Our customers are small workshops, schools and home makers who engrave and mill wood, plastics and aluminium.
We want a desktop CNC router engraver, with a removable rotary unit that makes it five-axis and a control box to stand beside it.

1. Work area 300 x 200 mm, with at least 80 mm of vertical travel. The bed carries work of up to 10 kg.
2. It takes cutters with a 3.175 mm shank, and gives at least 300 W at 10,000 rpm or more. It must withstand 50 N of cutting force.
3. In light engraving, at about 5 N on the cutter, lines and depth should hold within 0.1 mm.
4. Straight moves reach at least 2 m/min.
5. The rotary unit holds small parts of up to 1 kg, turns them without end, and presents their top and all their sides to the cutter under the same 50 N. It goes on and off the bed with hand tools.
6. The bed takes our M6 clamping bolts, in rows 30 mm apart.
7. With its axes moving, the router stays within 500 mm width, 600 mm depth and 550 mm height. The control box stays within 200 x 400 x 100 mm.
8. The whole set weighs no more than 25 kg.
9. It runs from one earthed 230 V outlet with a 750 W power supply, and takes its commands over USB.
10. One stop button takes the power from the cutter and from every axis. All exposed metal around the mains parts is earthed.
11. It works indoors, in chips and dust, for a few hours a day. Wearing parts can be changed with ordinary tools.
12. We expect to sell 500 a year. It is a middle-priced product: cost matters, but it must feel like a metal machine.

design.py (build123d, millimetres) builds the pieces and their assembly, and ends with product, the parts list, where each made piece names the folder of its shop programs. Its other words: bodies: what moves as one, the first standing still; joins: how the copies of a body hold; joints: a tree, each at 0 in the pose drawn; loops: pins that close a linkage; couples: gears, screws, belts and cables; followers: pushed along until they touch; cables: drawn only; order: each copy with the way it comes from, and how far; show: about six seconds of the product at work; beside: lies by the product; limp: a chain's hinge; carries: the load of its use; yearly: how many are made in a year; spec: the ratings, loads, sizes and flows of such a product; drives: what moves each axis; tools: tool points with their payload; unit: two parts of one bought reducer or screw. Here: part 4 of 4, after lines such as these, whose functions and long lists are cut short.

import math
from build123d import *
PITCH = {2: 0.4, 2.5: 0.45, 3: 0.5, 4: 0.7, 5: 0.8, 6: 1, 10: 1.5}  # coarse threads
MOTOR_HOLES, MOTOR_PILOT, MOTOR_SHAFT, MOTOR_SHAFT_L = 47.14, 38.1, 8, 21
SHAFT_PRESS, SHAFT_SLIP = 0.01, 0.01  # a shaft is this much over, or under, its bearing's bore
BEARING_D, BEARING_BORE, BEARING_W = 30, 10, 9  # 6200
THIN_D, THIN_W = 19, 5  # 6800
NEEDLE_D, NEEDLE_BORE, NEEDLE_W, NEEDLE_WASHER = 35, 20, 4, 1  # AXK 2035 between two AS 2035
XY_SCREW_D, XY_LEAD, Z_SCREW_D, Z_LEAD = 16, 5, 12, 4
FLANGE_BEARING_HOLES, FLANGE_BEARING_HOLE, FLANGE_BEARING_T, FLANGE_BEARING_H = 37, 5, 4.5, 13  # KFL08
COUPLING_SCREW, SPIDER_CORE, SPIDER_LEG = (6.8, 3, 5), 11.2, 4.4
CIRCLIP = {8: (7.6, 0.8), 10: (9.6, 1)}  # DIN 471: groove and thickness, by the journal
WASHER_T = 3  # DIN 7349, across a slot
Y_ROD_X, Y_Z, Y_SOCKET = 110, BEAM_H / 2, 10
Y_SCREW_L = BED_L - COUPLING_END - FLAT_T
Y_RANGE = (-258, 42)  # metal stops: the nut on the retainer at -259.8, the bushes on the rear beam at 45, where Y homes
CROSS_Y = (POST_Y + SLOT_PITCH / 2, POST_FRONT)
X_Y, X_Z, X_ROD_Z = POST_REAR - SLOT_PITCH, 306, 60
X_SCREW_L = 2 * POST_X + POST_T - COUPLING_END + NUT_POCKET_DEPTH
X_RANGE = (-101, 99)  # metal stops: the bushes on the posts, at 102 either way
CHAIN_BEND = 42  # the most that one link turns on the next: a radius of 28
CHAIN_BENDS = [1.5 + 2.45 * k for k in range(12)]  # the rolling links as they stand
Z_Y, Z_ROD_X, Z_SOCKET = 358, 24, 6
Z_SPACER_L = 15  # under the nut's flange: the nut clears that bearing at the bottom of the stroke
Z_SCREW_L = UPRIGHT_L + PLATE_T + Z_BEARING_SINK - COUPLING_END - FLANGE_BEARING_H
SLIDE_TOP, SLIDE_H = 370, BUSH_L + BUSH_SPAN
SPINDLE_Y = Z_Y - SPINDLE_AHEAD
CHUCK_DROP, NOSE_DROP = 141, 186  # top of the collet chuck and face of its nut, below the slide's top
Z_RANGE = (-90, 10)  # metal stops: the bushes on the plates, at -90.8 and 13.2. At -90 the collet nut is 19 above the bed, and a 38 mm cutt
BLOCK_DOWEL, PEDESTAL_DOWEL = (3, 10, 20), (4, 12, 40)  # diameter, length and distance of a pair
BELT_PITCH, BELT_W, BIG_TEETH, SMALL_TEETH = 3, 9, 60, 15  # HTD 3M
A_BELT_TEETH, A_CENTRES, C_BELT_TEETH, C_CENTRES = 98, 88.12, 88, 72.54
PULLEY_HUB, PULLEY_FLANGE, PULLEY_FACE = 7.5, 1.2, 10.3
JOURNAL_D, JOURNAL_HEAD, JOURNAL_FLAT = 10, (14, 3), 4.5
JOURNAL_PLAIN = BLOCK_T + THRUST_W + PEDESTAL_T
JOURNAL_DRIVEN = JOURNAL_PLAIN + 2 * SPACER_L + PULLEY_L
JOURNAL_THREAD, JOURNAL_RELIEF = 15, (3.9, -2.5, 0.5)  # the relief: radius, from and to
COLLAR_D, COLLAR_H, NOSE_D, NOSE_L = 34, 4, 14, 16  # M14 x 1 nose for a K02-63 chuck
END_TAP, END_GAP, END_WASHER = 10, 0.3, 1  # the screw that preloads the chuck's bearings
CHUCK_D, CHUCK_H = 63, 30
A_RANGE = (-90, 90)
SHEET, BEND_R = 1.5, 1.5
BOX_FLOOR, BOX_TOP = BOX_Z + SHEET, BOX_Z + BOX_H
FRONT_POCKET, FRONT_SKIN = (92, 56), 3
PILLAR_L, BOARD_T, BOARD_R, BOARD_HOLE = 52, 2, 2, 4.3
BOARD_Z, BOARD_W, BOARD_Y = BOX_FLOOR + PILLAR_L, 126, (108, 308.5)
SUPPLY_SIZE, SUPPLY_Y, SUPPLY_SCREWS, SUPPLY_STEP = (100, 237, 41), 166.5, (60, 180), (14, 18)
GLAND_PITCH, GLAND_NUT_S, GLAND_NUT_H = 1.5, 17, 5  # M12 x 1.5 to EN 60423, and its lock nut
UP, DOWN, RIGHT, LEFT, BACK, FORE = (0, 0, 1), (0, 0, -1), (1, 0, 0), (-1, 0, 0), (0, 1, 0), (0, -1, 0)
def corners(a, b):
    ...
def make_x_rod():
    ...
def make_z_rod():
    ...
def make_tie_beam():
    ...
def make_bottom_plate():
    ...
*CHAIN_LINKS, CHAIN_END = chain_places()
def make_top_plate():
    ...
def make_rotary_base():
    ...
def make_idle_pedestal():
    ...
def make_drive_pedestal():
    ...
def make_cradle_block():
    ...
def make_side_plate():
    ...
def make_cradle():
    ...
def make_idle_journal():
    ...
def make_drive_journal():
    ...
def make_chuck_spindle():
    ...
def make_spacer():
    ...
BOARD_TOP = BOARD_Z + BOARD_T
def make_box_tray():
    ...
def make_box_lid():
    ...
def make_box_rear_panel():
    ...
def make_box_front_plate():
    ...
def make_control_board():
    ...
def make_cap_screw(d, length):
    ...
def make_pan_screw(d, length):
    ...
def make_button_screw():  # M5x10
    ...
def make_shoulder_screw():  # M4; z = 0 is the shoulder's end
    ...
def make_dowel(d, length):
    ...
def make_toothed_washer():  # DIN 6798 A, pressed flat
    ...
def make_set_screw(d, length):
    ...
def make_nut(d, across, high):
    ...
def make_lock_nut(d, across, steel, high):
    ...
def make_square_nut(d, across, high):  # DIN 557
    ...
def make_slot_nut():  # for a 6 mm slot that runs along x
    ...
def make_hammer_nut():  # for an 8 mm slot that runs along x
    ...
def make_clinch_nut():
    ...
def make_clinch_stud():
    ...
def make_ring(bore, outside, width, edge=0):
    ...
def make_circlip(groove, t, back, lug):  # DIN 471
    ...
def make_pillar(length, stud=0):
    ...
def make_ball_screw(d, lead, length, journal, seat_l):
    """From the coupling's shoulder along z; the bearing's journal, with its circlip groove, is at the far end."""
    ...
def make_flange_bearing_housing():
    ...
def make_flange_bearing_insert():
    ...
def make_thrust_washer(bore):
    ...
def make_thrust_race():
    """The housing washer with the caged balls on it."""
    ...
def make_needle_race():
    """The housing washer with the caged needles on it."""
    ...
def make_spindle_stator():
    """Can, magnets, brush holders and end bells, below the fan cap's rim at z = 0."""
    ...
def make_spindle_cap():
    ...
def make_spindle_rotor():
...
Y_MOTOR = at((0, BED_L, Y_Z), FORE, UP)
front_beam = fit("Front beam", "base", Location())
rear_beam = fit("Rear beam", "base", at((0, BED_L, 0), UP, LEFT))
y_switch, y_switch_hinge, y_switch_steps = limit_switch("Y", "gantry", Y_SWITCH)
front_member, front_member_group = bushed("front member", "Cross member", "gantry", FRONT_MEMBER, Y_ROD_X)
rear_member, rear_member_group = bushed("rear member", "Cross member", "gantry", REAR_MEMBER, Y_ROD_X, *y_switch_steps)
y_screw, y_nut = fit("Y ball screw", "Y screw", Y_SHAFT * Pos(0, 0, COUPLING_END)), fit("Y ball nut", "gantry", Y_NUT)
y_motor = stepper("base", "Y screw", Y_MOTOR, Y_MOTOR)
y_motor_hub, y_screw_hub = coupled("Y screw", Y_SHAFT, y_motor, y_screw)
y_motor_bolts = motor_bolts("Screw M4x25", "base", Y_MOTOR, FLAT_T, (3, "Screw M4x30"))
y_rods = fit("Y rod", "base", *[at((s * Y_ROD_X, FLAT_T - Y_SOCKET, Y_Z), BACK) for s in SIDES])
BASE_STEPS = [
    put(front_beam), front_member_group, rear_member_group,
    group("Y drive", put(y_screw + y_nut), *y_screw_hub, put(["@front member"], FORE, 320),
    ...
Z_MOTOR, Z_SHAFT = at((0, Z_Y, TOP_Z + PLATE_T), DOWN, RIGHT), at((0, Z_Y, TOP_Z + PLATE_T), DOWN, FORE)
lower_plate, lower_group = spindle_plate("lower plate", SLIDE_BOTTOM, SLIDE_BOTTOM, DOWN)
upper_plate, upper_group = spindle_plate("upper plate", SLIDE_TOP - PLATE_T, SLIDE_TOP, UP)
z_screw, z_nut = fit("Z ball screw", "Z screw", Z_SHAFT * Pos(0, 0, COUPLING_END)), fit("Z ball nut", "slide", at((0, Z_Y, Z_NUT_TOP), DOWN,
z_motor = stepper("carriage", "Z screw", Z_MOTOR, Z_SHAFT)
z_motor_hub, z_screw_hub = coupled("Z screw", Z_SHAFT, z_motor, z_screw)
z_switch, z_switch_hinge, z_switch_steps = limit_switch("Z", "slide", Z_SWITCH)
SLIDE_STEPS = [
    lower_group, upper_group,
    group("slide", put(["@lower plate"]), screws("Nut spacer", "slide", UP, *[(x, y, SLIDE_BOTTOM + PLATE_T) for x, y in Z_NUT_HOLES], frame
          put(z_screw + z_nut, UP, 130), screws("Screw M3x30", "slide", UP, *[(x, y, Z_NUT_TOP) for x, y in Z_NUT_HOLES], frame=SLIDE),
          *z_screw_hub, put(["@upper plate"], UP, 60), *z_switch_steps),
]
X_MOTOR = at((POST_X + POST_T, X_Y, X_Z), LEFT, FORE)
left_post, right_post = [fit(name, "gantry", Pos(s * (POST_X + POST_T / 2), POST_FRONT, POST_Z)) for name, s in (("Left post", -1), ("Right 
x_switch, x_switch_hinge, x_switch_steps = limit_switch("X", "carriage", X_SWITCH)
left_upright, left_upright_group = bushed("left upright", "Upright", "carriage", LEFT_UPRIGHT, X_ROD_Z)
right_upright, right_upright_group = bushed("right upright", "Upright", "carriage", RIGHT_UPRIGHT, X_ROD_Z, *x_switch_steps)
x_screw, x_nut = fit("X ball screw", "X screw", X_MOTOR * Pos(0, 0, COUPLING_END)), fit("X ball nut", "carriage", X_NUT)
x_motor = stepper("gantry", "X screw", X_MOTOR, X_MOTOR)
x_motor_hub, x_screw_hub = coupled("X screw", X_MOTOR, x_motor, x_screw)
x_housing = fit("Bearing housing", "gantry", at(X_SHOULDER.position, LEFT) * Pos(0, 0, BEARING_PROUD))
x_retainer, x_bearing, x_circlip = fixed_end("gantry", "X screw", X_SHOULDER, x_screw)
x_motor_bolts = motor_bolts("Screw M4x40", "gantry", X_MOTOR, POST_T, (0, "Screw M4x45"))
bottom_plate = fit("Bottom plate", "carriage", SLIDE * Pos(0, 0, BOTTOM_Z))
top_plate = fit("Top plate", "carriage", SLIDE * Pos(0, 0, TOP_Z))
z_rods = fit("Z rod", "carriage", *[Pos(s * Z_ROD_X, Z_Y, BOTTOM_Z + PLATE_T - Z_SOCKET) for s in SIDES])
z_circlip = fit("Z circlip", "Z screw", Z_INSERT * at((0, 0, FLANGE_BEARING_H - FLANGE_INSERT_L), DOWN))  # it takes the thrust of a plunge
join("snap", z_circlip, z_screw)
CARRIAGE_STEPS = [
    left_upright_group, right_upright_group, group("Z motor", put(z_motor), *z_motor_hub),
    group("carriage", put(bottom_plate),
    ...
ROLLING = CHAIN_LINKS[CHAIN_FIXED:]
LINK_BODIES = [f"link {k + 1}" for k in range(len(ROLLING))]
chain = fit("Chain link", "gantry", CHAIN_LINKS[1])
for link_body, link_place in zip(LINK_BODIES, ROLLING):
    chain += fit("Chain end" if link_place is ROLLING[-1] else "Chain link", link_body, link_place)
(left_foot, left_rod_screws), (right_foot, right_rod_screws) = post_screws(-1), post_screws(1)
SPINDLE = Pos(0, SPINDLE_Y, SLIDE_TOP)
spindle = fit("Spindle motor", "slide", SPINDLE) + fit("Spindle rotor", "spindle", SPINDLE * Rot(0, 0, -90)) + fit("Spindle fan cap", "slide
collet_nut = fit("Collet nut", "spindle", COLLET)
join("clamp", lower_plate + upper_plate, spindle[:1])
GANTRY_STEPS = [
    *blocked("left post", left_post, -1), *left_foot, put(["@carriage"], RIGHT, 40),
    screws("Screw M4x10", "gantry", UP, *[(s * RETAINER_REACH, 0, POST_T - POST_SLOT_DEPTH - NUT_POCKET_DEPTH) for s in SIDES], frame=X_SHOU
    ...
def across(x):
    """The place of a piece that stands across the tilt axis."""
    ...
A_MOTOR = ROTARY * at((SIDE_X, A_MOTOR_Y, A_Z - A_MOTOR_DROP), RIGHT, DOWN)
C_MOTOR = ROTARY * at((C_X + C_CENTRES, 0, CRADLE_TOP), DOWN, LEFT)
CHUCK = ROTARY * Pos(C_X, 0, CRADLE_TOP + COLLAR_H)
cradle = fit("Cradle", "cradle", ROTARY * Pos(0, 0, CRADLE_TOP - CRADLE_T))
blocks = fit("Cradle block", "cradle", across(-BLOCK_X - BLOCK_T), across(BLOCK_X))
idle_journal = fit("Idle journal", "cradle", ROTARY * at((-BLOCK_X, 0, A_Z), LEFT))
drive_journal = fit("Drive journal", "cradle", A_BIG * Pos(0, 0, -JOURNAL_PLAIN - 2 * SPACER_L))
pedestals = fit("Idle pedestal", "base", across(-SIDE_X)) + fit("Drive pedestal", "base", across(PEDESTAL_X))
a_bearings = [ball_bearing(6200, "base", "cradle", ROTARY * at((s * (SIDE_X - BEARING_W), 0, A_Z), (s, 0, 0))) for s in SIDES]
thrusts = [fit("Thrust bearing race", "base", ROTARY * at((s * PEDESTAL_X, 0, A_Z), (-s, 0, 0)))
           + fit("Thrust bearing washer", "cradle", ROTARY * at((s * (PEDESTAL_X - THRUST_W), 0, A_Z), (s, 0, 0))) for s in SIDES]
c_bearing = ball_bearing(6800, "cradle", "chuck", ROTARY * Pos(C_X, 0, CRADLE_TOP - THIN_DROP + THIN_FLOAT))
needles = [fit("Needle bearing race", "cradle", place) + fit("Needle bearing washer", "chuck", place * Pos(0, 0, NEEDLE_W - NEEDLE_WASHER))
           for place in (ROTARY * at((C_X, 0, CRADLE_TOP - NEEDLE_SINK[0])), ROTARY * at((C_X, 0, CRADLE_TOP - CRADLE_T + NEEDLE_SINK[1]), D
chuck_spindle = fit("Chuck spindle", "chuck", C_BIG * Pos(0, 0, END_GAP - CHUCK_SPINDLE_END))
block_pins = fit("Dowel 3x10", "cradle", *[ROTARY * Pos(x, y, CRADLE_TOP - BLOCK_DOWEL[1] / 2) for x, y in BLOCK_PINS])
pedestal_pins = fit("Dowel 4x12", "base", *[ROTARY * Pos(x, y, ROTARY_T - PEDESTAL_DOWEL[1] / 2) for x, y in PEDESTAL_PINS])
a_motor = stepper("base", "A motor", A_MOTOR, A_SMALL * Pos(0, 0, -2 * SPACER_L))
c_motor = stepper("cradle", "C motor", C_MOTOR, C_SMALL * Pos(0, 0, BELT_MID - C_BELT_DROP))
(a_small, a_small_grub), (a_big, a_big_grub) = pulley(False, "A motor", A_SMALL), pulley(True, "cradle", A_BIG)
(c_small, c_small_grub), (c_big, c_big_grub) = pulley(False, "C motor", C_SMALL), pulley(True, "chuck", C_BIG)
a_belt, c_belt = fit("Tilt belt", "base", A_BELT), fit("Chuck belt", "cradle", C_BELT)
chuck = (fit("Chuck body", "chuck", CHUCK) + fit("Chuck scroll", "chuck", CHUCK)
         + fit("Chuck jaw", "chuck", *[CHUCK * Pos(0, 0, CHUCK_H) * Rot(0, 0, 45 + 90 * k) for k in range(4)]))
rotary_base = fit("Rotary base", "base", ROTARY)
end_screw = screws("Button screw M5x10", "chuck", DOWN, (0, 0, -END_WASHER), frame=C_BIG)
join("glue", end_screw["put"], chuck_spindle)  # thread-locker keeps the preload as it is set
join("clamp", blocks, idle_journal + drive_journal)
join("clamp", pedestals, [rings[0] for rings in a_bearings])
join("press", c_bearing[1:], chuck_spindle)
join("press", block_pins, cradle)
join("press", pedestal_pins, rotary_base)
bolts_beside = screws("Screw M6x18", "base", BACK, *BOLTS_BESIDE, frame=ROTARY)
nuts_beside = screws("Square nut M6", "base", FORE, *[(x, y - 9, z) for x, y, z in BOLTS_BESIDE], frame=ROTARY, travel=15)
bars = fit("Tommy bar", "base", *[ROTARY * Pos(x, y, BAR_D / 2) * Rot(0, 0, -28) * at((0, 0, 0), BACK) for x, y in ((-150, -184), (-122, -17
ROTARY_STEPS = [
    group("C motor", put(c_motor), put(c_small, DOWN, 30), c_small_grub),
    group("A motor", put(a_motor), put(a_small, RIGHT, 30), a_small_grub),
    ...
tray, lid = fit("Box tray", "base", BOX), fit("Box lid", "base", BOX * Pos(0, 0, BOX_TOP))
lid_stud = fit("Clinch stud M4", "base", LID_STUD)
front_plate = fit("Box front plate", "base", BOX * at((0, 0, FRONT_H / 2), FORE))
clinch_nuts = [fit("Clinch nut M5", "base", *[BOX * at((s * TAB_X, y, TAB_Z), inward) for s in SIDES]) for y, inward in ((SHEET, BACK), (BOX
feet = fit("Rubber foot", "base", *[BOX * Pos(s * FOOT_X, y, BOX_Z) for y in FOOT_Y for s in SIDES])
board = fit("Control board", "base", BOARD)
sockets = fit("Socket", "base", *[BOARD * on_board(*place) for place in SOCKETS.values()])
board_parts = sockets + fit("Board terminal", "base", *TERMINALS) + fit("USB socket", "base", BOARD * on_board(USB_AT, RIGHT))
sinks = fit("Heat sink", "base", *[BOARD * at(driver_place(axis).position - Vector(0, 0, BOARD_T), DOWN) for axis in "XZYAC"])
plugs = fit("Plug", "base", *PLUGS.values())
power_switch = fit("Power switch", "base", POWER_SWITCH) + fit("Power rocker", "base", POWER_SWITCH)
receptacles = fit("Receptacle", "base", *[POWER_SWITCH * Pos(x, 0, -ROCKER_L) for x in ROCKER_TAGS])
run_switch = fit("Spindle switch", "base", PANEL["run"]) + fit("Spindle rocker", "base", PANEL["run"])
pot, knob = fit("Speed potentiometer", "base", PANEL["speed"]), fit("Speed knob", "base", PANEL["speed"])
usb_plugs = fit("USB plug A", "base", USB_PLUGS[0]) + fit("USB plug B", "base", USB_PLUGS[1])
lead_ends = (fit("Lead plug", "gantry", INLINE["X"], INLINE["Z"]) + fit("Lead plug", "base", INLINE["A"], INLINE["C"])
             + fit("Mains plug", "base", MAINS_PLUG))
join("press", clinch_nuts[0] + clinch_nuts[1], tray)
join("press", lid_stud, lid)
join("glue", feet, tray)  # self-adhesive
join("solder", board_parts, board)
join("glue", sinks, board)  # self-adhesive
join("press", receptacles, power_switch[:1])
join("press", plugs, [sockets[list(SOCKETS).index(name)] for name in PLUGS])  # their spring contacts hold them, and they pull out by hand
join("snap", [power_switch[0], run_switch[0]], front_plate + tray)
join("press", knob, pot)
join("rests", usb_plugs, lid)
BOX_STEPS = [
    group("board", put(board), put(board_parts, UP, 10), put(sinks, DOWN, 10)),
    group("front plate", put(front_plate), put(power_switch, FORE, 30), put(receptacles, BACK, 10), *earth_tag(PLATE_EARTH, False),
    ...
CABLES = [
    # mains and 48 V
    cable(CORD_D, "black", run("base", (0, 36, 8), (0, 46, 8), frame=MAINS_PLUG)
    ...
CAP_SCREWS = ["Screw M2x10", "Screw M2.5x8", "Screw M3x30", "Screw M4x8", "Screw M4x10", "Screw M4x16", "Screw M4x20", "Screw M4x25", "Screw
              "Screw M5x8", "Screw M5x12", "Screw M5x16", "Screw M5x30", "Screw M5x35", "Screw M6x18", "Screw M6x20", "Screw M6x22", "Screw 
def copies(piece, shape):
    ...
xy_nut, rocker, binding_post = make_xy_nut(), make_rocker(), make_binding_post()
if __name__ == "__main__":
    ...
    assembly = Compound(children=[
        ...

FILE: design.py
        *copies("X ball screw", make_ball_screw(XY_SCREW_D, XY_LEAD, X_SCREW_L, BEARING_BORE + SHAFT_PRESS, BEARING_W)),  # X ball screw
        *copies("X ball nut", xy_nut),  # X ball nut
        *copies("Top plate", make_top_plate()),  # Top plate
        *copies("Z rod", make_z_rod()),  # Z rod
        *copies("Z circlip", make_circlip(*CIRCLIP[MOTOR_SHAFT], 1.5, 3.2)),  # Z circlip
        *copies("Nut spacer", make_ring(3.2, 6, Z_SPACER_L)),  # Nut spacer
        *copies("Bottom plate", make_bottom_plate()),  # Bottom plate
        *copies("Flange bearing housing", make_flange_bearing_housing()),  # Flange bearing housing
        *copies("Flange bearing insert", make_flange_bearing_insert()),  # Flange bearing insert
        *copies("Spindle motor", make_spindle_stator()),  # Spindle motor
        *copies("Spindle rotor", make_spindle_rotor()),  # Spindle rotor
        *copies("Spindle fan cap", make_spindle_cap()),  # Spindle fan cap
        *copies("Collet nut", make_collet_nut()),  # Collet nut
        *copies("X rod", make_x_rod()),  # X rod
        *copies("Tie beam", make_tie_beam()),  # Tie beam
        *copies("Chain anchor", make_chain_anchor()),  # Chain anchor
        *copies("Chain link", make_chain_link()),  # Chain link
        *copies("Chain end", make_chain_end()),  # Chain end
        *copies("Terminal strip", make_terminal_strip()),  # Terminal strip
        *copies("Collet chuck", make_collet_chuck()),  # Collet chuck
        *copies("Collet", make_collet()),  # Collet
        *copies("Cradle", make_cradle()),  # Cradle
        *copies("Cradle block", make_cradle_block()),  # Cradle block
        *copies("Idle journal", make_idle_journal()),  # Idle journal
        *copies("Drive journal", make_drive_journal()),  # Drive journal
        *copies("Idle pedestal", make_idle_pedestal()),  # Idle pedestal
        *copies("Drive pedestal", make_drive_pedestal()),  # Drive pedestal
        *copies("Thrust bearing race", make_thrust_race()),  # Thrust bearing race
        *copies("Thrust bearing washer", make_thrust_washer(JOURNAL_D)),  # Thrust bearing washer
        *copies("Bearing 6800 outer ring", make_ring(12.94, THIN_D, THIN_W, 0.3)),  # Bearing 6800 outer ring
        *copies("Bearing 6800 inner ring", make_ring(JOURNAL_D, 12.9, THIN_W)),  # Bearing 6800 inner ring
        *copies("Needle bearing race", make_needle_race()),  # Needle bearing race
        *copies("Needle bearing washer", make_ring(NEEDLE_BORE, NEEDLE_D, NEEDLE_WASHER)),  # Needle bearing washer
        *copies("Chuck spindle", make_chuck_spindle()),  # Chuck spindle
        *copies("Small pulley", make_pulley(SMALL_TEETH, MOTOR_SHAFT, 18, 4)),  # Small pulley
        *copies("Big pulley", make_pulley(BIG_TEETH, JOURNAL_D, 33, 5)),  # Big pulley
        *copies("Tilt belt", make_belt(A_BELT_TEETH, A_CENTRES)),  # Tilt belt
        *copies("Chuck belt", make_belt(C_BELT_TEETH, C_CENTRES)),  # Chuck belt
        *copies("Chuck body", make_chuck_body()),  # Chuck body
        *copies("Chuck scroll", make_chuck_scroll()),  # Chuck scroll
        *copies("Chuck jaw", make_chuck_jaw()),  # Chuck jaw

        *copies("Tommy bar", make_tommy_bar()),  # Tommy bar
        *copies("Rotary base", make_rotary_base()),  # Rotary base
        *copies("Spacer", make_spacer()),  # Spacer
        *copies("Side plate", make_side_plate()),  # Side plate
        *copies("Box tray", make_box_tray()),  # Box tray
        *copies("Box lid", make_box_lid()),  # Box lid
        *copies("Box front plate", make_box_front_plate()),  # Box front plate
        *copies("Rubber foot", make_foot()),  # Rubber foot
        *copies("Control board", make_control_board()),  # Control board
        *copies("Socket", make_socket()),  # Socket
        *copies("Board terminal", make_board_terminal()),  # Board terminal
        *copies("USB socket", make_usb_socket()),  # USB socket
        *copies("Heat sink", make_heat_sink()),  # Heat sink
        *copies("Plug", make_plug()),  # Plug
        *copies("Power switch", make_rocker_body(FRONT_SKIN)),  # Power switch
        *copies("Power rocker", rocker),  # Power rocker
        *copies("Receptacle", make_receptacle()),  # Receptacle
        *copies("Spindle switch", make_rocker_body(SHEET)),  # Spindle switch
        *copies("Spindle rocker", rocker),  # Spindle rocker
        *copies("Speed potentiometer", make_potentiometer()),  # Speed potentiometer
        *copies("Speed knob", make_knob()),  # Speed knob
        *copies("USB plug A", make_usb_plug(16, 8, (12, 4.5))),  # USB plug A
        *copies("USB plug B", make_usb_plug(12, 10, (8, 7.3))),  # USB plug B
        *copies("Lead plug", make_inline_plug()),  # Lead plug
        *copies("Mains plug", make_mains_plug()),  # Mains plug
        *copies("Earth tag", make_ring_terminal_terminal()),  # Earth tag
        *copies("Earth tag sleeve", make_ring_terminal_sleeve()),  # Earth tag sleeve
        *copies("Box rear panel", make_box_rear_panel()),  # Box rear panel
        *copies("Cord gland", make_gland()),  # Cord gland
        *copies("Gland nut", make_nut(12, GLAND_NUT_S, GLAND_NUT_H)),  # Gland nut
        *copies("Fuse holder", make_fuse_holder()),  # Fuse holder
        *copies("Fan", make_fan()),  # Fan
        *copies("Filter guard", make_filter_guard()),  # Filter guard
        *copies("Filter pad", make_filter_pad()),  # Filter pad
        *copies("Probe socket", make_bnc()),  # Probe socket
        *copies("Stop switch", make_stop_body()),  # Stop switch
        *copies("Stop button", make_stop_button()),  # Stop button
        *copies("Black terminal", binding_post),  # Black terminal
        *copies("Terminal stud", make_terminal_stud()),  # Terminal stud
        *copies("Red terminal", binding_post),  # Red terminal
        *copies("Power supply", make_power_supply()),  # Power supply
        *copies("Pillar 52", make_pillar(PILLAR_L)),  # Pillar 52
        *copies("Pillar 18", make_pillar(BOX_TOP - BOARD_TOP, 8)),  # Pillar 18
        *copies("Pillar 20", make_pillar(BOX_TOP - BOARD_Z, 8)),  # Pillar 20
        *copies("Bright screw M4x16", make_cap_screw(4, 16)),  # Bright screw M4x16
        *copies("Bright screw M6x20", make_cap_screw(6, 20)),  # Bright screw M6x20
        *copies("Button screw M5x10", make_button_screw()),  # Button screw M5x10
        *copies("Clinch nut M5", make_clinch_nut()),  # Clinch nut M5
        *copies("Clinch stud M4", make_clinch_stud()),  # Clinch stud M4
        *copies("Dowel 3x10", make_dowel(*BLOCK_DOWEL[:2])),  # Dowel 3x10
        *copies("Dowel 4x12", make_dowel(*PEDESTAL_DOWEL[:2])),  # Dowel 4x12
        *copies("Hammer nut M6", make_hammer_nut()),  # Hammer nut M6
        *copies("Lock nut M10", make_lock_nut(10, 16, 8.4, 11.4)),  # Lock nut M10
        *copies("Lock nut M4", make_lock_nut(4, 7, 3.2, 5)),  # Lock nut M4
        *copies("Nut M3", make_nut(3, 5.5, 2.4)),  # Nut M3
        *copies("Nut M5", make_nut(5, 8, 4.7)),  # Nut M5
        *copies("Pan screw M3x30", make_pan_screw(3, 30)),  # Pan screw M3x30
        *copies("Pan screw M3x8", make_pan_screw(3, 8)),  # Pan screw M3x8
        *copies("Pan screw M4x12", make_pan_screw(4, 12)),  # Pan screw M4x12
        *copies("Pan screw M4x16", make_pan_screw(4, 16)),  # Pan screw M4x16
        *copies("Pan screw M4x6", make_pan_screw(4, 6)),  # Pan screw M4x6
        *copies("Pan screw M4x8", make_pan_screw(4, 8)),  # Pan screw M4x8
        *copies("Panel nut 3/8", make_nut(9.5, 13, 2.2)),  # Panel nut 3/8
        *copies("Panel nut M12", make_nut(12, 15, 3)),  # Panel nut M12
        *copies("Panel nut M7", make_nut(7, 10, 2)),  # Panel nut M7
        *copies("Panel nut M8", make_nut(8, 11, 3)),  # Panel nut M8
        *copies("Screw M2x10", make_cap_screw(2, 10)),  # Screw M2x10
        *copies("Screw M2.5x8", make_cap_screw(2.5, 8)),  # Screw M2.5x8
        *copies("Screw M3x30", make_cap_screw(3, 30)),  # Screw M3x30
        *copies("Screw M4x10", make_cap_screw(4, 10)),  # Screw M4x10
        *copies("Screw M4x16", make_cap_screw(4, 16)),  # Screw M4x16
        *copies("Screw M4x20", make_cap_screw(4, 20)),  # Screw M4x20
        *copies("Screw M4x25", make_cap_screw(4, 25)),  # Screw M4x25
        *copies("Screw M4x30", make_cap_screw(4, 30)),  # Screw M4x30
        *copies("Screw M4x40", make_cap_screw(4, 40)),  # Screw M4x40
        *copies("Screw M4x45", make_cap_screw(4, 45)),  # Screw M4x45
        *copies("Screw M4x8", make_cap_screw(4, 8)),  # Screw M4x8
        *copies("Screw M5x12", make_cap_screw(5, 12)),  # Screw M5x12
        *copies("Screw M5x16", make_cap_screw(5, 16)),  # Screw M5x16
        *copies("Screw M5x30", make_cap_screw(5, 30)),  # Screw M5x30
        *copies("Screw M5x35", make_cap_screw(5, 35)),  # Screw M5x35
        *copies("Screw M5x55", make_cap_screw(5, 55)),  # Screw M5x55
        *copies("Screw M5x8", make_cap_screw(5, 8)),  # Screw M5x8
        *copies("Screw M6x18", make_cap_screw(6, 18)),  # Screw M6x18
        *copies("Screw M6x20", make_cap_screw(6, 20)),  # Screw M6x20
        *copies("Screw M6x22", make_cap_screw(6, 22)),  # Screw M6x22
        *copies("Screw M6x45", make_cap_screw(6, 45)),  # Screw M6x45
        *copies("Set screw M3x3", make_set_screw(3, 3)),  # Set screw M3x3
        *copies("Set screw M4x4", make_set_screw(4, 4)),  # Set screw M4x4
        *copies("Set screw M4x5", make_set_screw(4, 5)),  # Set screw M4x5
        *copies("Set screw M5x10", make_set_screw(5, 10)),  # Set screw M5x10
        *copies("Shoulder screw", make_shoulder_screw()),  # Shoulder screw
        *copies("Slot nut M4", make_slot_nut()),  # Slot nut M4
        *copies("Square nut M6", make_square_nut(6, 10, 5)),  # Square nut M6
        *copies("Toothed washer", make_toothed_washer()),  # Toothed washer
        *copies("Washer M5", make_ring(5.3, 15, END_WASHER)),  # Washer M5
        *copies("Washer M6", make_ring(6.4, 17, WASHER_T)),  # Washer M6
    ])


def made(name, material, finish, **more):
    return {name: {"folder": name.lower().replace(" ", "_"), "material": material, "finish": finish, **more}}


def bought(name, what, material, finish, grams, *threads, **more):
    return {name: {"bought": what, "material": material, "finish": finish, "grams": grams, **({"threads": list(threads)} if threads else {}), **more}}


def standard(standard_name, finish, *names):
    return {name: {"bought": f"{standard_name} {name.split()[-1]}", "finish": finish} for name in names}


def thread(male, d, pitch, start, end):
    """start and end: points, or heights on the z axis."""
    start, end = [list(p) if isinstance(p, tuple) else [0, 0, p] for p in (start, end)]
    return {"male": male, "d": d, "pitch": pitch, "from": start, "to": end}


def slide(name, on, moves, point, axis, limits):
    return {"name": name, "type": "slide", "on": on, "moves": moves, "at": list(point), "axis": list(axis), "range": list(limits)}


def hinge(name, on, place, axis, moves=None, limits=None):
    return {"name": name, "type": "hinge", "on": on, "moves": moves or name, "at": list(place.position), "axis": list(axis), **({"range": list(limits)} if limits else {})}


def screw_drive(joint, motor, lead):
    """Half the motor's holding torque while it runs, through a ball screw of 90% efficiency."""
    peak = SCREW_TORQUE * 2 * math.pi * 0.9 / (lead / 1000)
    return {"joint": joint, "by": motor, "rated": round(peak / 2), "peak": round(peak), "speed": round(RAPID / 60, 1)}


def belt_drive(joint, motor, speed):
    peak = HOLDING_TORQUE * BIG_TEETH / SMALL_TEETH * 0.95
    return {"joint": joint, "by": motor, "rated": round(peak / 2, 1), "peak": round(peak, 1), "speed": speed}


HOLDING_TORQUE, SCREW_TORQUE, RAPID = 1.2, 0.6, 2500  # N m at the motors' 2.8 A rms (A, C), and at half that (X, Y, Z); mm a minute
PROFILE, PLATE, ANODISED = "aluminium 6063-T6", "aluminium 6061-T6", "anodised aluminium"
GREY, BLACK, GREEN = "#a3a5a6 paint", "black plastic", "#3f9b4f plastic"
STEPPER = "NEMA 23 stepper motor, 56 long, D shaft 8, 1.2 N m at 2.8 A"
SPINDLE_MOTOR = "brushed DC spindle motor 52 mm, 48 V 400 W, 12000 rpm, air cooled"
X_SCREW, Y_SCREW = [f"ball screw and nut 1605 C7, thread {length} long" for length in (X_SCREW_L, Y_SCREW_L)]
Z_SCREW = f"ball screw and compact nut SFK1204 C7, thread {Z_SCREW_L} long"
CHUCK_UNIT, CHAIN, LIMIT = "four-jaw self-centring chuck K02-63, M14 x 1", "cable chain 15 x 24, radius 28, with its end links", "subminiature microswitch with long lever, 5 A"
BINDING_POST, TAG, FILTER = "insulated binding post 4 mm, 16 A", "crimp ring terminal M4, red, 0.5-1.5 mm2", "dust filter guard with foam pad, size 40"
NEEDLE = "axial needle bearing AXK 2035 with two washers AS 2035, bore 20, 35 across, 4 high"
POWER, RUN, STOP = "round rocker switch, red, 250 V 6 A", "round rocker switch, black, 250 V 6 A", "latching stop button, normally closed, 30 V 3 A"

product = {
    "name": "Desktop five-axis CNC router 300 x 200",
    "yearly": 500,
    "pieces": {
        **{k: v for name in ("Left bed plate", "Right bed plate", "Front beam", "Rear beam", "Left post", "Right post", "Tie beam", "Cross member", "Upright")
           for k, v in made(name, PROFILE, ANODISED).items()},
        **{k: v for name in ("Top plate", "Bottom plate", "Spindle plate", "Rotary base", "Idle pedestal", "Drive pedestal", "Cradle", "Cradle block", "Side plate", "Bearing housing")
           for k, v in made(name, PLATE, "aluminium").items()},
        **made("Rod block", PROFILE, "aluminium"),
        **{k: v for name in ("X rod", "Y rod", "Z rod") for k, v in made(name, "hardened shaft steel", "ground steel").items()},
        **made("Bearing retainer", "mild steel S235", "blackened steel"),
        **made("Idle journal", "steel C45", "blackened steel", threads=[thread(True, 10, PITCH[10], JOURNAL_PLAIN + 0.5, JOURNAL_PLAIN + JOURNAL_THREAD)]),
        **made("Drive journal", "steel C45", "blackened steel", threads=[thread(True, 10, PITCH[10], JOURNAL_DRIVEN + 0.5, JOURNAL_DRIVEN + JOURNAL_THREAD)]),
        **made("Chuck spindle", "steel C45", "blackened steel", threads=[thread(True, NOSE_D, 1, COLLAR_H + 2, COLLAR_H + NOSE_L)]),
        **made("Spacer", "free-cutting steel 11SMnPb30", "blackened steel"),
        **{k: v for name in ("Box tray", "Box lid", "Box rear panel") for k, v in made(name, "aluminium 5052-H32", GREY).items()},
        **made("Box front plate", PLATE, "#8d8f90 paint"),
        **made("Control board", "FR4", "green"),
        **bought("Stepper motor", STEPPER, "laminated steel", "black paint", 530),
        **bought("Stepper rotor", STEPPER, "steel", "ground steel", 170),
        **bought("Spindle motor", SPINDLE_MOTOR, "steel", "chrome", 620),
        **bought("Spindle rotor", SPINDLE_MOTOR, "steel", "grey steel", 400),
        **bought("Spindle fan cap", SPINDLE_MOTOR, "steel", "chrome", 45),
        **bought("Collet chuck", "ER11 collet chuck for an 8 mm shaft", "alloy steel", "ground steel", 38,
                 thread(True, 14, 0.75, -23, -38), thread(False, 4, PITCH[4], (4, 0, -6), (8, 0, -6))),
        **bought("Collet", "ER11 collet 3.175 with its nut", "spring steel", "ground steel", 8),
        **bought("Collet nut", "ER11 collet 3.175 with its nut", "alloy steel", "blackened steel", 16, thread(False, 14, 0.75, -30, -41.5)),
        **bought("X ball screw", X_SCREW, "bearing steel", "bright steel", 402),
        **bought("X ball nut", X_SCREW, "bearing steel", "grey steel", 195),
        **bought("Y ball screw", Y_SCREW, "bearing steel", "bright steel", 540),
        **bought("Y ball nut", Y_SCREW, "bearing steel", "grey steel", 195),
        **bought("Z ball screw", Z_SCREW, "bearing steel", "bright steel", 116),
        **bought("Z ball nut", Z_SCREW, "bearing steel", "grey steel", 88),
        **bought("Linear bush", "LM12UU linear bearing, 12 x 21 x 30, 410 N", "bearing steel", "ground steel", 32),
        **bought("Coupling hub", "clamping hub for a jaw coupling 20 x 30, bore 8, 5 N m", "aluminium 6061", "aluminium", 8,
                 thread(False, 2.5, PITCH[2.5], (COUPLING_SCREW[0], -0.5, COUPLING_SCREW[2]), (COUPLING_SCREW[0], -6.5, COUPLING_SCREW[2]))),
        **bought("Coupling spider", "backlash-free urethane spider for a jaw coupling of size 20, 98 Shore A", "TPU", "#c81e22 plastic", 1.5),
        **bought("Nut spacer", f"aluminium round spacer M3 x {Z_SPACER_L}, plain, outside 6", "aluminium 6061", "aluminium", 0.82),
        **bought("Z circlip", "shaft circlip DIN 471 8 x 0.8, groove 7.6 x 0.9", "spring steel", "blackened spring steel", 0.2, flexible=True),
        **bought("Bush circlip", "shaft circlip DIN 471 21 x 1.2, groove 20 x 1.3", "spring steel", "blackened spring steel", 1.5, flexible=True),
        **bought("Journal circlip", "shaft circlip DIN 471 10 x 1, groove 9.6 x 1.1", "spring steel", "blackened spring steel", 0.4, flexible=True),
        **bought("Flange bearing housing", "flange bearing KFL08, bore 8", "zinc", "black paint", 24),
        **bought("Flange bearing insert", "flange bearing KFL08, bore 8", "bearing steel", "grey steel", 9,
                 thread(False, 3, PITCH[3], (4, 0, FLANGE_BEARING_H - 2.2), (6, 0, FLANGE_BEARING_H - 2.2))),
        **{f"Bearing {size} {ring} ring": {"bought": f"BEARING {size}"} for size in (6200, 6800) for ring in ("outer", "inner")},
        **bought("Thrust bearing race", "axial bearing 51100, bore 10, 24 across, 9 high", "bearing steel 100Cr6", "ground steel", 12.4),
        **bought("Thrust bearing washer", "axial bearing 51100, bore 10, 24 across, 9 high", "bearing steel 100Cr6", "ground steel", 7.6),
        **bought("Needle bearing race", NEEDLE, "bearing steel 100Cr6", "ground steel", 11),
        **bought("Needle bearing washer", NEEDLE, "bearing steel 100Cr6", "ground steel", 5),
        **bought("Big pulley", "timing pulley HTD 3M, 60 teeth, 9 mm belt, bore 10", "aluminium 6061", "aluminium", 98,
                 thread(False, 5, PITCH[5], (5, 0, PULLEY_HUB / 2), (16.5, 0, PULLEY_HUB / 2))),
        **bought("Small pulley", f"timing pulley HTD 3M, {SMALL_TEETH} teeth, 9 mm belt, bore 8", "aluminium 6061", "aluminium", 7,
                 thread(False, 4, PITCH[4], (4, 0, PULLEY_HUB / 2), (9, 0, PULLEY_HUB / 2))),
        **bought("Tilt belt", "timing belt round-tooth 3 mm, 9 wide, endless, 294 long, 98 teeth", "rubber", "black rubber", 6, flexible=True),
        **bought("Chuck belt", "timing belt round-tooth 3 mm, 9 wide, endless, 264 long, 88 teeth", "rubber", "black rubber", 5.3, flexible=True),
        **bought("Chuck body", CHUCK_UNIT, "steel", "ground steel", 430, thread(False, NOSE_D, 1, 0, 16)),
        **bought("Chuck scroll", CHUCK_UNIT, "steel", "blackened steel", 190),
        **bought("Chuck jaw", CHUCK_UNIT, "hardened steel", "ground steel", 27),
        **bought("Tommy bar", "tommy bar for a K02-63 chuck", "steel", "blackened steel", 41),
        **bought("Limit switch", LIMIT, "pbt", BLACK, 1.5),
        **bought("Limit lever", LIMIT, "stainless steel 301", "stainless steel", 0.2),
        **bought("Chain anchor", CHAIN, "PA6", BLACK, 3),
        **bought("Chain link", CHAIN, "PA6", BLACK, 2.7),
        **bought("Chain end", CHAIN, "PA6", BLACK, 3),
        **bought("Terminal strip", "two-way terminal strip 20 A", "PA6", "white plastic", 4),
        **bought("Heat sink", "stick-on heat sink 14 x 14 x 6 with insulating thermal tape", "aluminium 6063", "aluminium", 1.8),
        **bought("Receptacle", "fully insulated push-on receptacle, red, 0.5-1.5 mm2", "PA6", "#d8202a plastic", 0.5),
        **bought("Socket", "plug-in terminal header, 4 poles, 5.08 pitch, 12 A", "PA6", GREEN, 2),
        **bought("Plug", "plug-in terminal plug, 4 poles, 5.08 pitch, 12 A", "PA6", GREEN, 7),
        **bought("Lead plug", "in-line plug and socket, 4 poles, 5.08 pitch, 12 A", "PA6", GREEN, 14),
        **bought("Board terminal", "screw terminal for boards, 2 poles, 5.08 pitch, 17 A", "PA6", GREEN, 3),
        **bought("USB socket", "USB type B socket for boards", "steel", "nickel", 3.5),
        **bought("USB plug A", "USB lead, plug type A", "PVC", BLACK, 8),
        **bought("USB plug B", "USB lead, plug type B", "PVC", BLACK, 8),
        **bought("Mains plug", "moulded earthed mains plug GB 1002, angled, 250 V 10 A", "PVC", BLACK, 30),
        **bought("Power switch", POWER, "PA6", BLACK, 5),
        **bought("Power rocker", POWER, "PC", "#c81e22 plastic", 1),
        **bought("Spindle switch", RUN, "PA6", BLACK, 5),
        **bought("Spindle rocker", RUN, "PC", BLACK, 1),
        **bought("Stop switch", STOP, "PA6", BLACK, 5, thread(True, 12, 0.75, 0, -9)),
        **bought("Stop button", STOP, "PC", "#d8202a plastic", 1),
        **bought("Probe socket", "BNC panel socket, 3/8 inch", "brass", "nickel", 10, thread(True, 9.5, 0.8, 0, -8)),
        **bought("Red terminal", BINDING_POST, "ABS", "#d8202a plastic", 2.5, thread(True, 8, 0.75, 0, -7)),
        **bought("Black terminal", BINDING_POST, "ABS", BLACK, 2.5, thread(True, 8, 0.75, 0, -7)),
        **bought("Terminal stud", BINDING_POST, "brass", "nickel", 4),
        **bought("Speed potentiometer", "potentiometer 10 k, 16 mm, 6 mm splined shaft", "steel", "zinc steel", 6, thread(True, 7, 0.75, -SHEET, 5)),
        **bought("Speed knob", "push-on knob 20 mm for a 6 mm splined shaft", "ABS", BLACK, 3),
        **bought("Fuse holder", "panel fuse holder 5 x 20 with fuse T5A 250 V", "bakelite", BLACK, 8, thread(True, 12, 0.75, 0, -9)),
        **bought("Cord gland", "cord gland M12 x 1.5, for a 6 mm cord", "PA6", BLACK, 5, thread(True, 12, GLAND_PITCH, 0, -8)),
        **bought("Gland nut", "gland lock nut M12 x 1.5, 17 across flats, 5 high", "PA6", BLACK, 0.8, thread(False, 12, GLAND_PITCH, 0, GLAND_NUT_H)),
        **bought("Earth tag", TAG, "copper, tinned", "tin", 0.56),
        **bought("Earth tag sleeve", TAG, "pvc", "#d8202a plastic", 0.08),
        **bought("Power supply", "slim enclosed power supply 230 V to 48 V 750 W, 15.7 A", "aluminium", "aluminium", 1400,
                 *[thread(False, 4, PITCH[4], (x, y, 0), (x, y, 7)) for x, y in corners(*SUPPLY_SCREWS)]),
        **bought("Fan", "fan 40 x 20, 5 V 1 W", "PBT", BLACK, 30),
        **bought("Filter guard", FILTER, "ABS", BLACK, 4),
        **bought("Filter pad", FILTER, "PU foam", "black foam", 0.2),
        **bought("Pillar 52", "hexagon standoff M4 x 52, 7 across flats", "brass", "brass", 16, thread(False, 4, PITCH[4], 0, 10), thread(False, 4, PITCH[4], PILLAR_L - 10, PILLAR_L)),
        **{k: v for n in (18, 20) for k, v in bought(f"Pillar {n}", f"male-female hexagon standoff M4 x {n} + 8, 7 across flats", "brass", "brass", 6,
                                                     thread(True, 4, PITCH[4], 0, -8), thread(False, 4, PITCH[4], n - 10, n)).items()},
        **{k: v for size, d, pitch, high in (("M12", 12, 0.75, 3), ("3/8", 9.5, 0.8, 2.2), ("M8", 8, 0.75, 3), ("M7", 7, 0.75, 2))
           for k, v in bought(f"Panel nut {size}", f"thin panel nut {size}, fine thread", "brass", "nickel", round(0.055 * d * high, 1), thread(False, d, pitch, 0, high)).items()},
        **bought("Square nut M6", "square nut DIN 557 M6", "mild steel", "zinc steel", 2.9, thread(False, 6, PITCH[6], 0, 5)),
        **bought("Slot nut M4", "slide-in nut for slot 6, M4, steel", "mild steel", "zinc steel", 2.7, thread(False, 4, PITCH[4], 1.5, -3)),
        **bought("Hammer nut M6", "hammer nut for profile 30, slot 8, M6, steel", "mild steel", "zinc steel", 3.2, thread(False, 6, PITCH[6], 1.6, -4.2)),
        **standard("ISO4762", "blackened steel", *CAP_SCREWS),
        **standard("ISO4762", "zinc steel", "Screw M5x55", "Bright screw M4x16", "Bright screw M6x20"),
        **standard("ISO4026", "blackened steel", "Set screw M3x3", "Set screw M4x4", "Set screw M4x5", "Set screw M5x10"),
        **standard("ISO7045", "zinc steel", "Pan screw M3x8", "Pan screw M3x30", "Pan screw M4x6", "Pan screw M4x8", "Pan screw M4x12", "Pan screw M4x16"),
        **standard("ISO7380", "blackened steel", "Button screw M5x10"),
        **standard("ISO2338", "ground steel", "Dowel 3x10", "Dowel 4x12"),
        **bought("Shoulder screw", "shoulder screw 5 x 10, M4, 12.9", "alloy steel", "blackened steel", 4, thread(True, 4, PITCH[4], -2, -8)),
        **standard("ISO4032", "zinc steel", "Nut M3", "Nut M5"),
        **standard("ISO10511", "zinc steel", "Lock nut M4", "Lock nut M10"),
        **bought("Toothed washer", "serrated lock washer DIN 6798 A M4, 4.3 x 8 x 0.5", "spring steel", "zinc steel", 0.14),
        **bought("Washer M5", "large washer ISO 7093 M5, 5.3 x 15 x 1", "mild steel", "zinc steel", 1.2),
        **bought("Washer M6", "thick washer DIN 7349 M6, 6.4 x 17 x 3", "mild steel", "zinc steel", 4.6),
        **standard("CLINCH", "zinc steel", "Clinch nut M5"),
        "Clinch stud M4": {"bought": "STUD M4x10", "finish": GREY},
        "Rubber foot": {"bought": "FOOT 12x4"},
    },
    "bodies": BODIES,
    "joins": JOINS,
    "joints": [
        slide("Y", "base", "gantry", (0, sum(CROSS_Y) / 2, Y_Z), BACK, Y_RANGE),
        slide("X", "gantry", "carriage", (0, X_Y, X_Z), RIGHT, X_RANGE),
        slide("Z", "carriage", "slide", (0, Z_Y, SLIDE_TOP - SLIDE_H / 2), UP, Z_RANGE),
        hinge("spindle", "slide", SPINDLE, DOWN),
        hinge("A", "base", across(0), RIGHT, "cradle", A_RANGE),
        hinge("C", "cradle", CHUCK, UP, "chuck"),
        hinge("Y screw", "base", Y_MOTOR, BACK), hinge("X screw", "gantry", X_MOTOR, RIGHT), hinge("Z screw", "carriage", Z_MOTOR, UP),
        hinge("A motor", "base", A_MOTOR, RIGHT), hinge("C motor", "cradle", C_MOTOR, UP),
        y_switch_hinge, x_switch_hinge, z_switch_hinge,
        *[{**hinge(body, on, place, BACK, limits=(-bend, CHAIN_BEND - bend)), "limp": True} for body, on, place, bend in zip(LINK_BODIES, ["gantry", *LINK_BODIES], ROLLING, CHAIN_BENDS)],
    ],
    "loops": [{"between": [LINK_BODIES[-1], "carriage"], "at": list(CHAIN_END.position), "axis": list(BACK)}],

    "couples": [
        {"follows": "Y screw", "drive": "Y", "ratio": -360 / XY_LEAD, "between": y_screw + y_nut, "unit": True},
        {"follows": "X screw", "drive": "X", "ratio": -360 / XY_LEAD, "between": x_screw + x_nut, "unit": True},
        {"follows": "Z screw", "drive": "Z", "ratio": -360 / Z_LEAD, "between": z_screw + z_nut, "unit": True},
        {"follows": "A motor", "drive": "A", "between": a_small + a_big, "belt": a_belt[0]},
        {"follows": "C motor", "drive": "C", "between": c_small + c_big, "belt": c_belt[0]},
    ],
    "followers": [
        {"joint": "Y limit", "between": y_switch[1:] + y_motor_bolts[0]["put"], "toward": -1},
        {"joint": "X limit", "between": x_switch[1:] + x_motor_bolts[0]["put"], "toward": -1},
        {"joint": "Z limit", "between": z_switch[1:] + top_plate, "toward": -1},
    ],
    "drives": [
        screw_drive("Y", y_motor, XY_LEAD), screw_drive("X", x_motor, XY_LEAD), screw_drive("Z", z_motor, Z_LEAD),
        {"joint": "spindle", "by": spindle[:2], "rated": 0.32, "peak": 0.4, "speed": 72000},
        belt_drive("A", a_motor, 180), belt_drive("C", c_motor, 360),
    ],
    "tools": [
        {"on": collet_nut[0], "at": [0, SPINDLE_Y, SLIDE_TOP - NOSE_DROP], "payload_kg": 5},
        {"on": chuck[0], "at": list((CHUCK * Pos(0, 0, CHUCK_H + 20)).position), "payload_kg": 1},
    ],
    "carries": [{"on": ["Left bed plate-1", "Right bed plate-1"], "newtons": 100}],
    "beside": tray + rotary_base + bolts_beside["put"] + nuts_beside["put"] + bars,
    # Rails. 230 V, 3.5 A: cord, fuse T5A and red rocker in the live core, then the supply;
    #   earth has its own lock nut on the tray's stud, and goes on to supply, rear panel, front plate and lid.
    #   48 V, 15.7 A: from the supply by two 1.5 mm2 wires to the board. At most the spindle takes 13 A, and the two converters 2.4 A and 0.1 A.
    #   36 V, 4 A: the board's 400 kHz converter, behind fuse 5 A, inrush limiter and stop relay, for the five stepper drivers, which take 3 A at most.
    #   5 V, 0.6 A: the board's small converter, for the controller, the two relays and the fan.
    # Stop button, 5 V, normally closed, on the stop header: it feeds both relays. Pressed, one takes the 48 V off the steppers' converter, and their drivers sleep at once;
    #   the other takes it off the spindle and brakes that through a resistor. The controller reads it, and nothing starts again until the controller re-arms the relay.
    # Spindle, 48 V, 10.5 A rated, limited to 13 A: fuse 15 A, a relay in the plus lead whose coil the spindle rocker switches, PWM transistor, shunt and its amplifier in the minus lead,
    #   spindle terminal, binding posts, red and black 1.5 mm2 leads through the chain, terminal strip. With the rocker off, the motor's leads have no supply.
    # X, Y and Z motors, 36 V, 2 A peak a phase; A and C motors, 4 A peak: a DRV8462 each.
    #   X and Z: left sockets, four-core leads, green plugs beside the right post; Z goes on through the chain.
    #   Y, A and C: rear sockets; Y by its own leads, A and C by four-core leads to the rotary unit's plugs.
    # X, Y and Z limit switches, normally closed: three controller inputs on the fourth rear socket, a pair of wires each (X and Z through the chain); their commons share its fourth pole.
    # Speed knob and tool probe: a controller input each, on a header and lead of its own. Fan, 5 V 0.2 A: the fan header.
    #   No lead fits another header within its reach. USB: the controller's own port, behind a TVS array at the socket.
    # The fan blows filtered air in between supply and board, along the drivers' heat sinks. At 1/8 step, 2,500 mm a minute takes 17 kHz at most.
    # The motors have no brakes or encoders: without power the Z motor's detent (0.04 N m) holds the slide (0.01 N m). A and C are zeroed by hand, on the cradle's top.
    "cables": CABLES,
    "order": BASE_STEPS + SLIDE_STEPS + CARRIAGE_STEPS + GANTRY_STEPS + ROTARY_STEPS + BOX_STEPS,
    "show": [
        {"move": {"X": -100, "Y": -60, "spindle": 720, "A": 30, "C": 60}, "seconds": 1.1},
        {"move": {"Z": -85, "spindle": 1440, "A": 70, "C": 120}, "seconds": 0.7},
        {"move": {"Y": -250, "spindle": 2880, "C": 300}, "seconds": 1.2, "steady": True},
        {"move": {"X": 98, "spindle": 4320, "A": -60, "C": 360}, "seconds": 1.2, "steady": True},
        {"move": {"Y": -60, "spindle": 5760, "C": 540}, "seconds": 1.2, "steady": True},
        {"move": {"X": 0, "Y": 0, "Z": 0, "spindle": 6480, "A": 0, "C": 720}, "seconds": 1.1},
    ],
    "spec": {"grams": 19500, "volts": 230, "watts": 750},
}
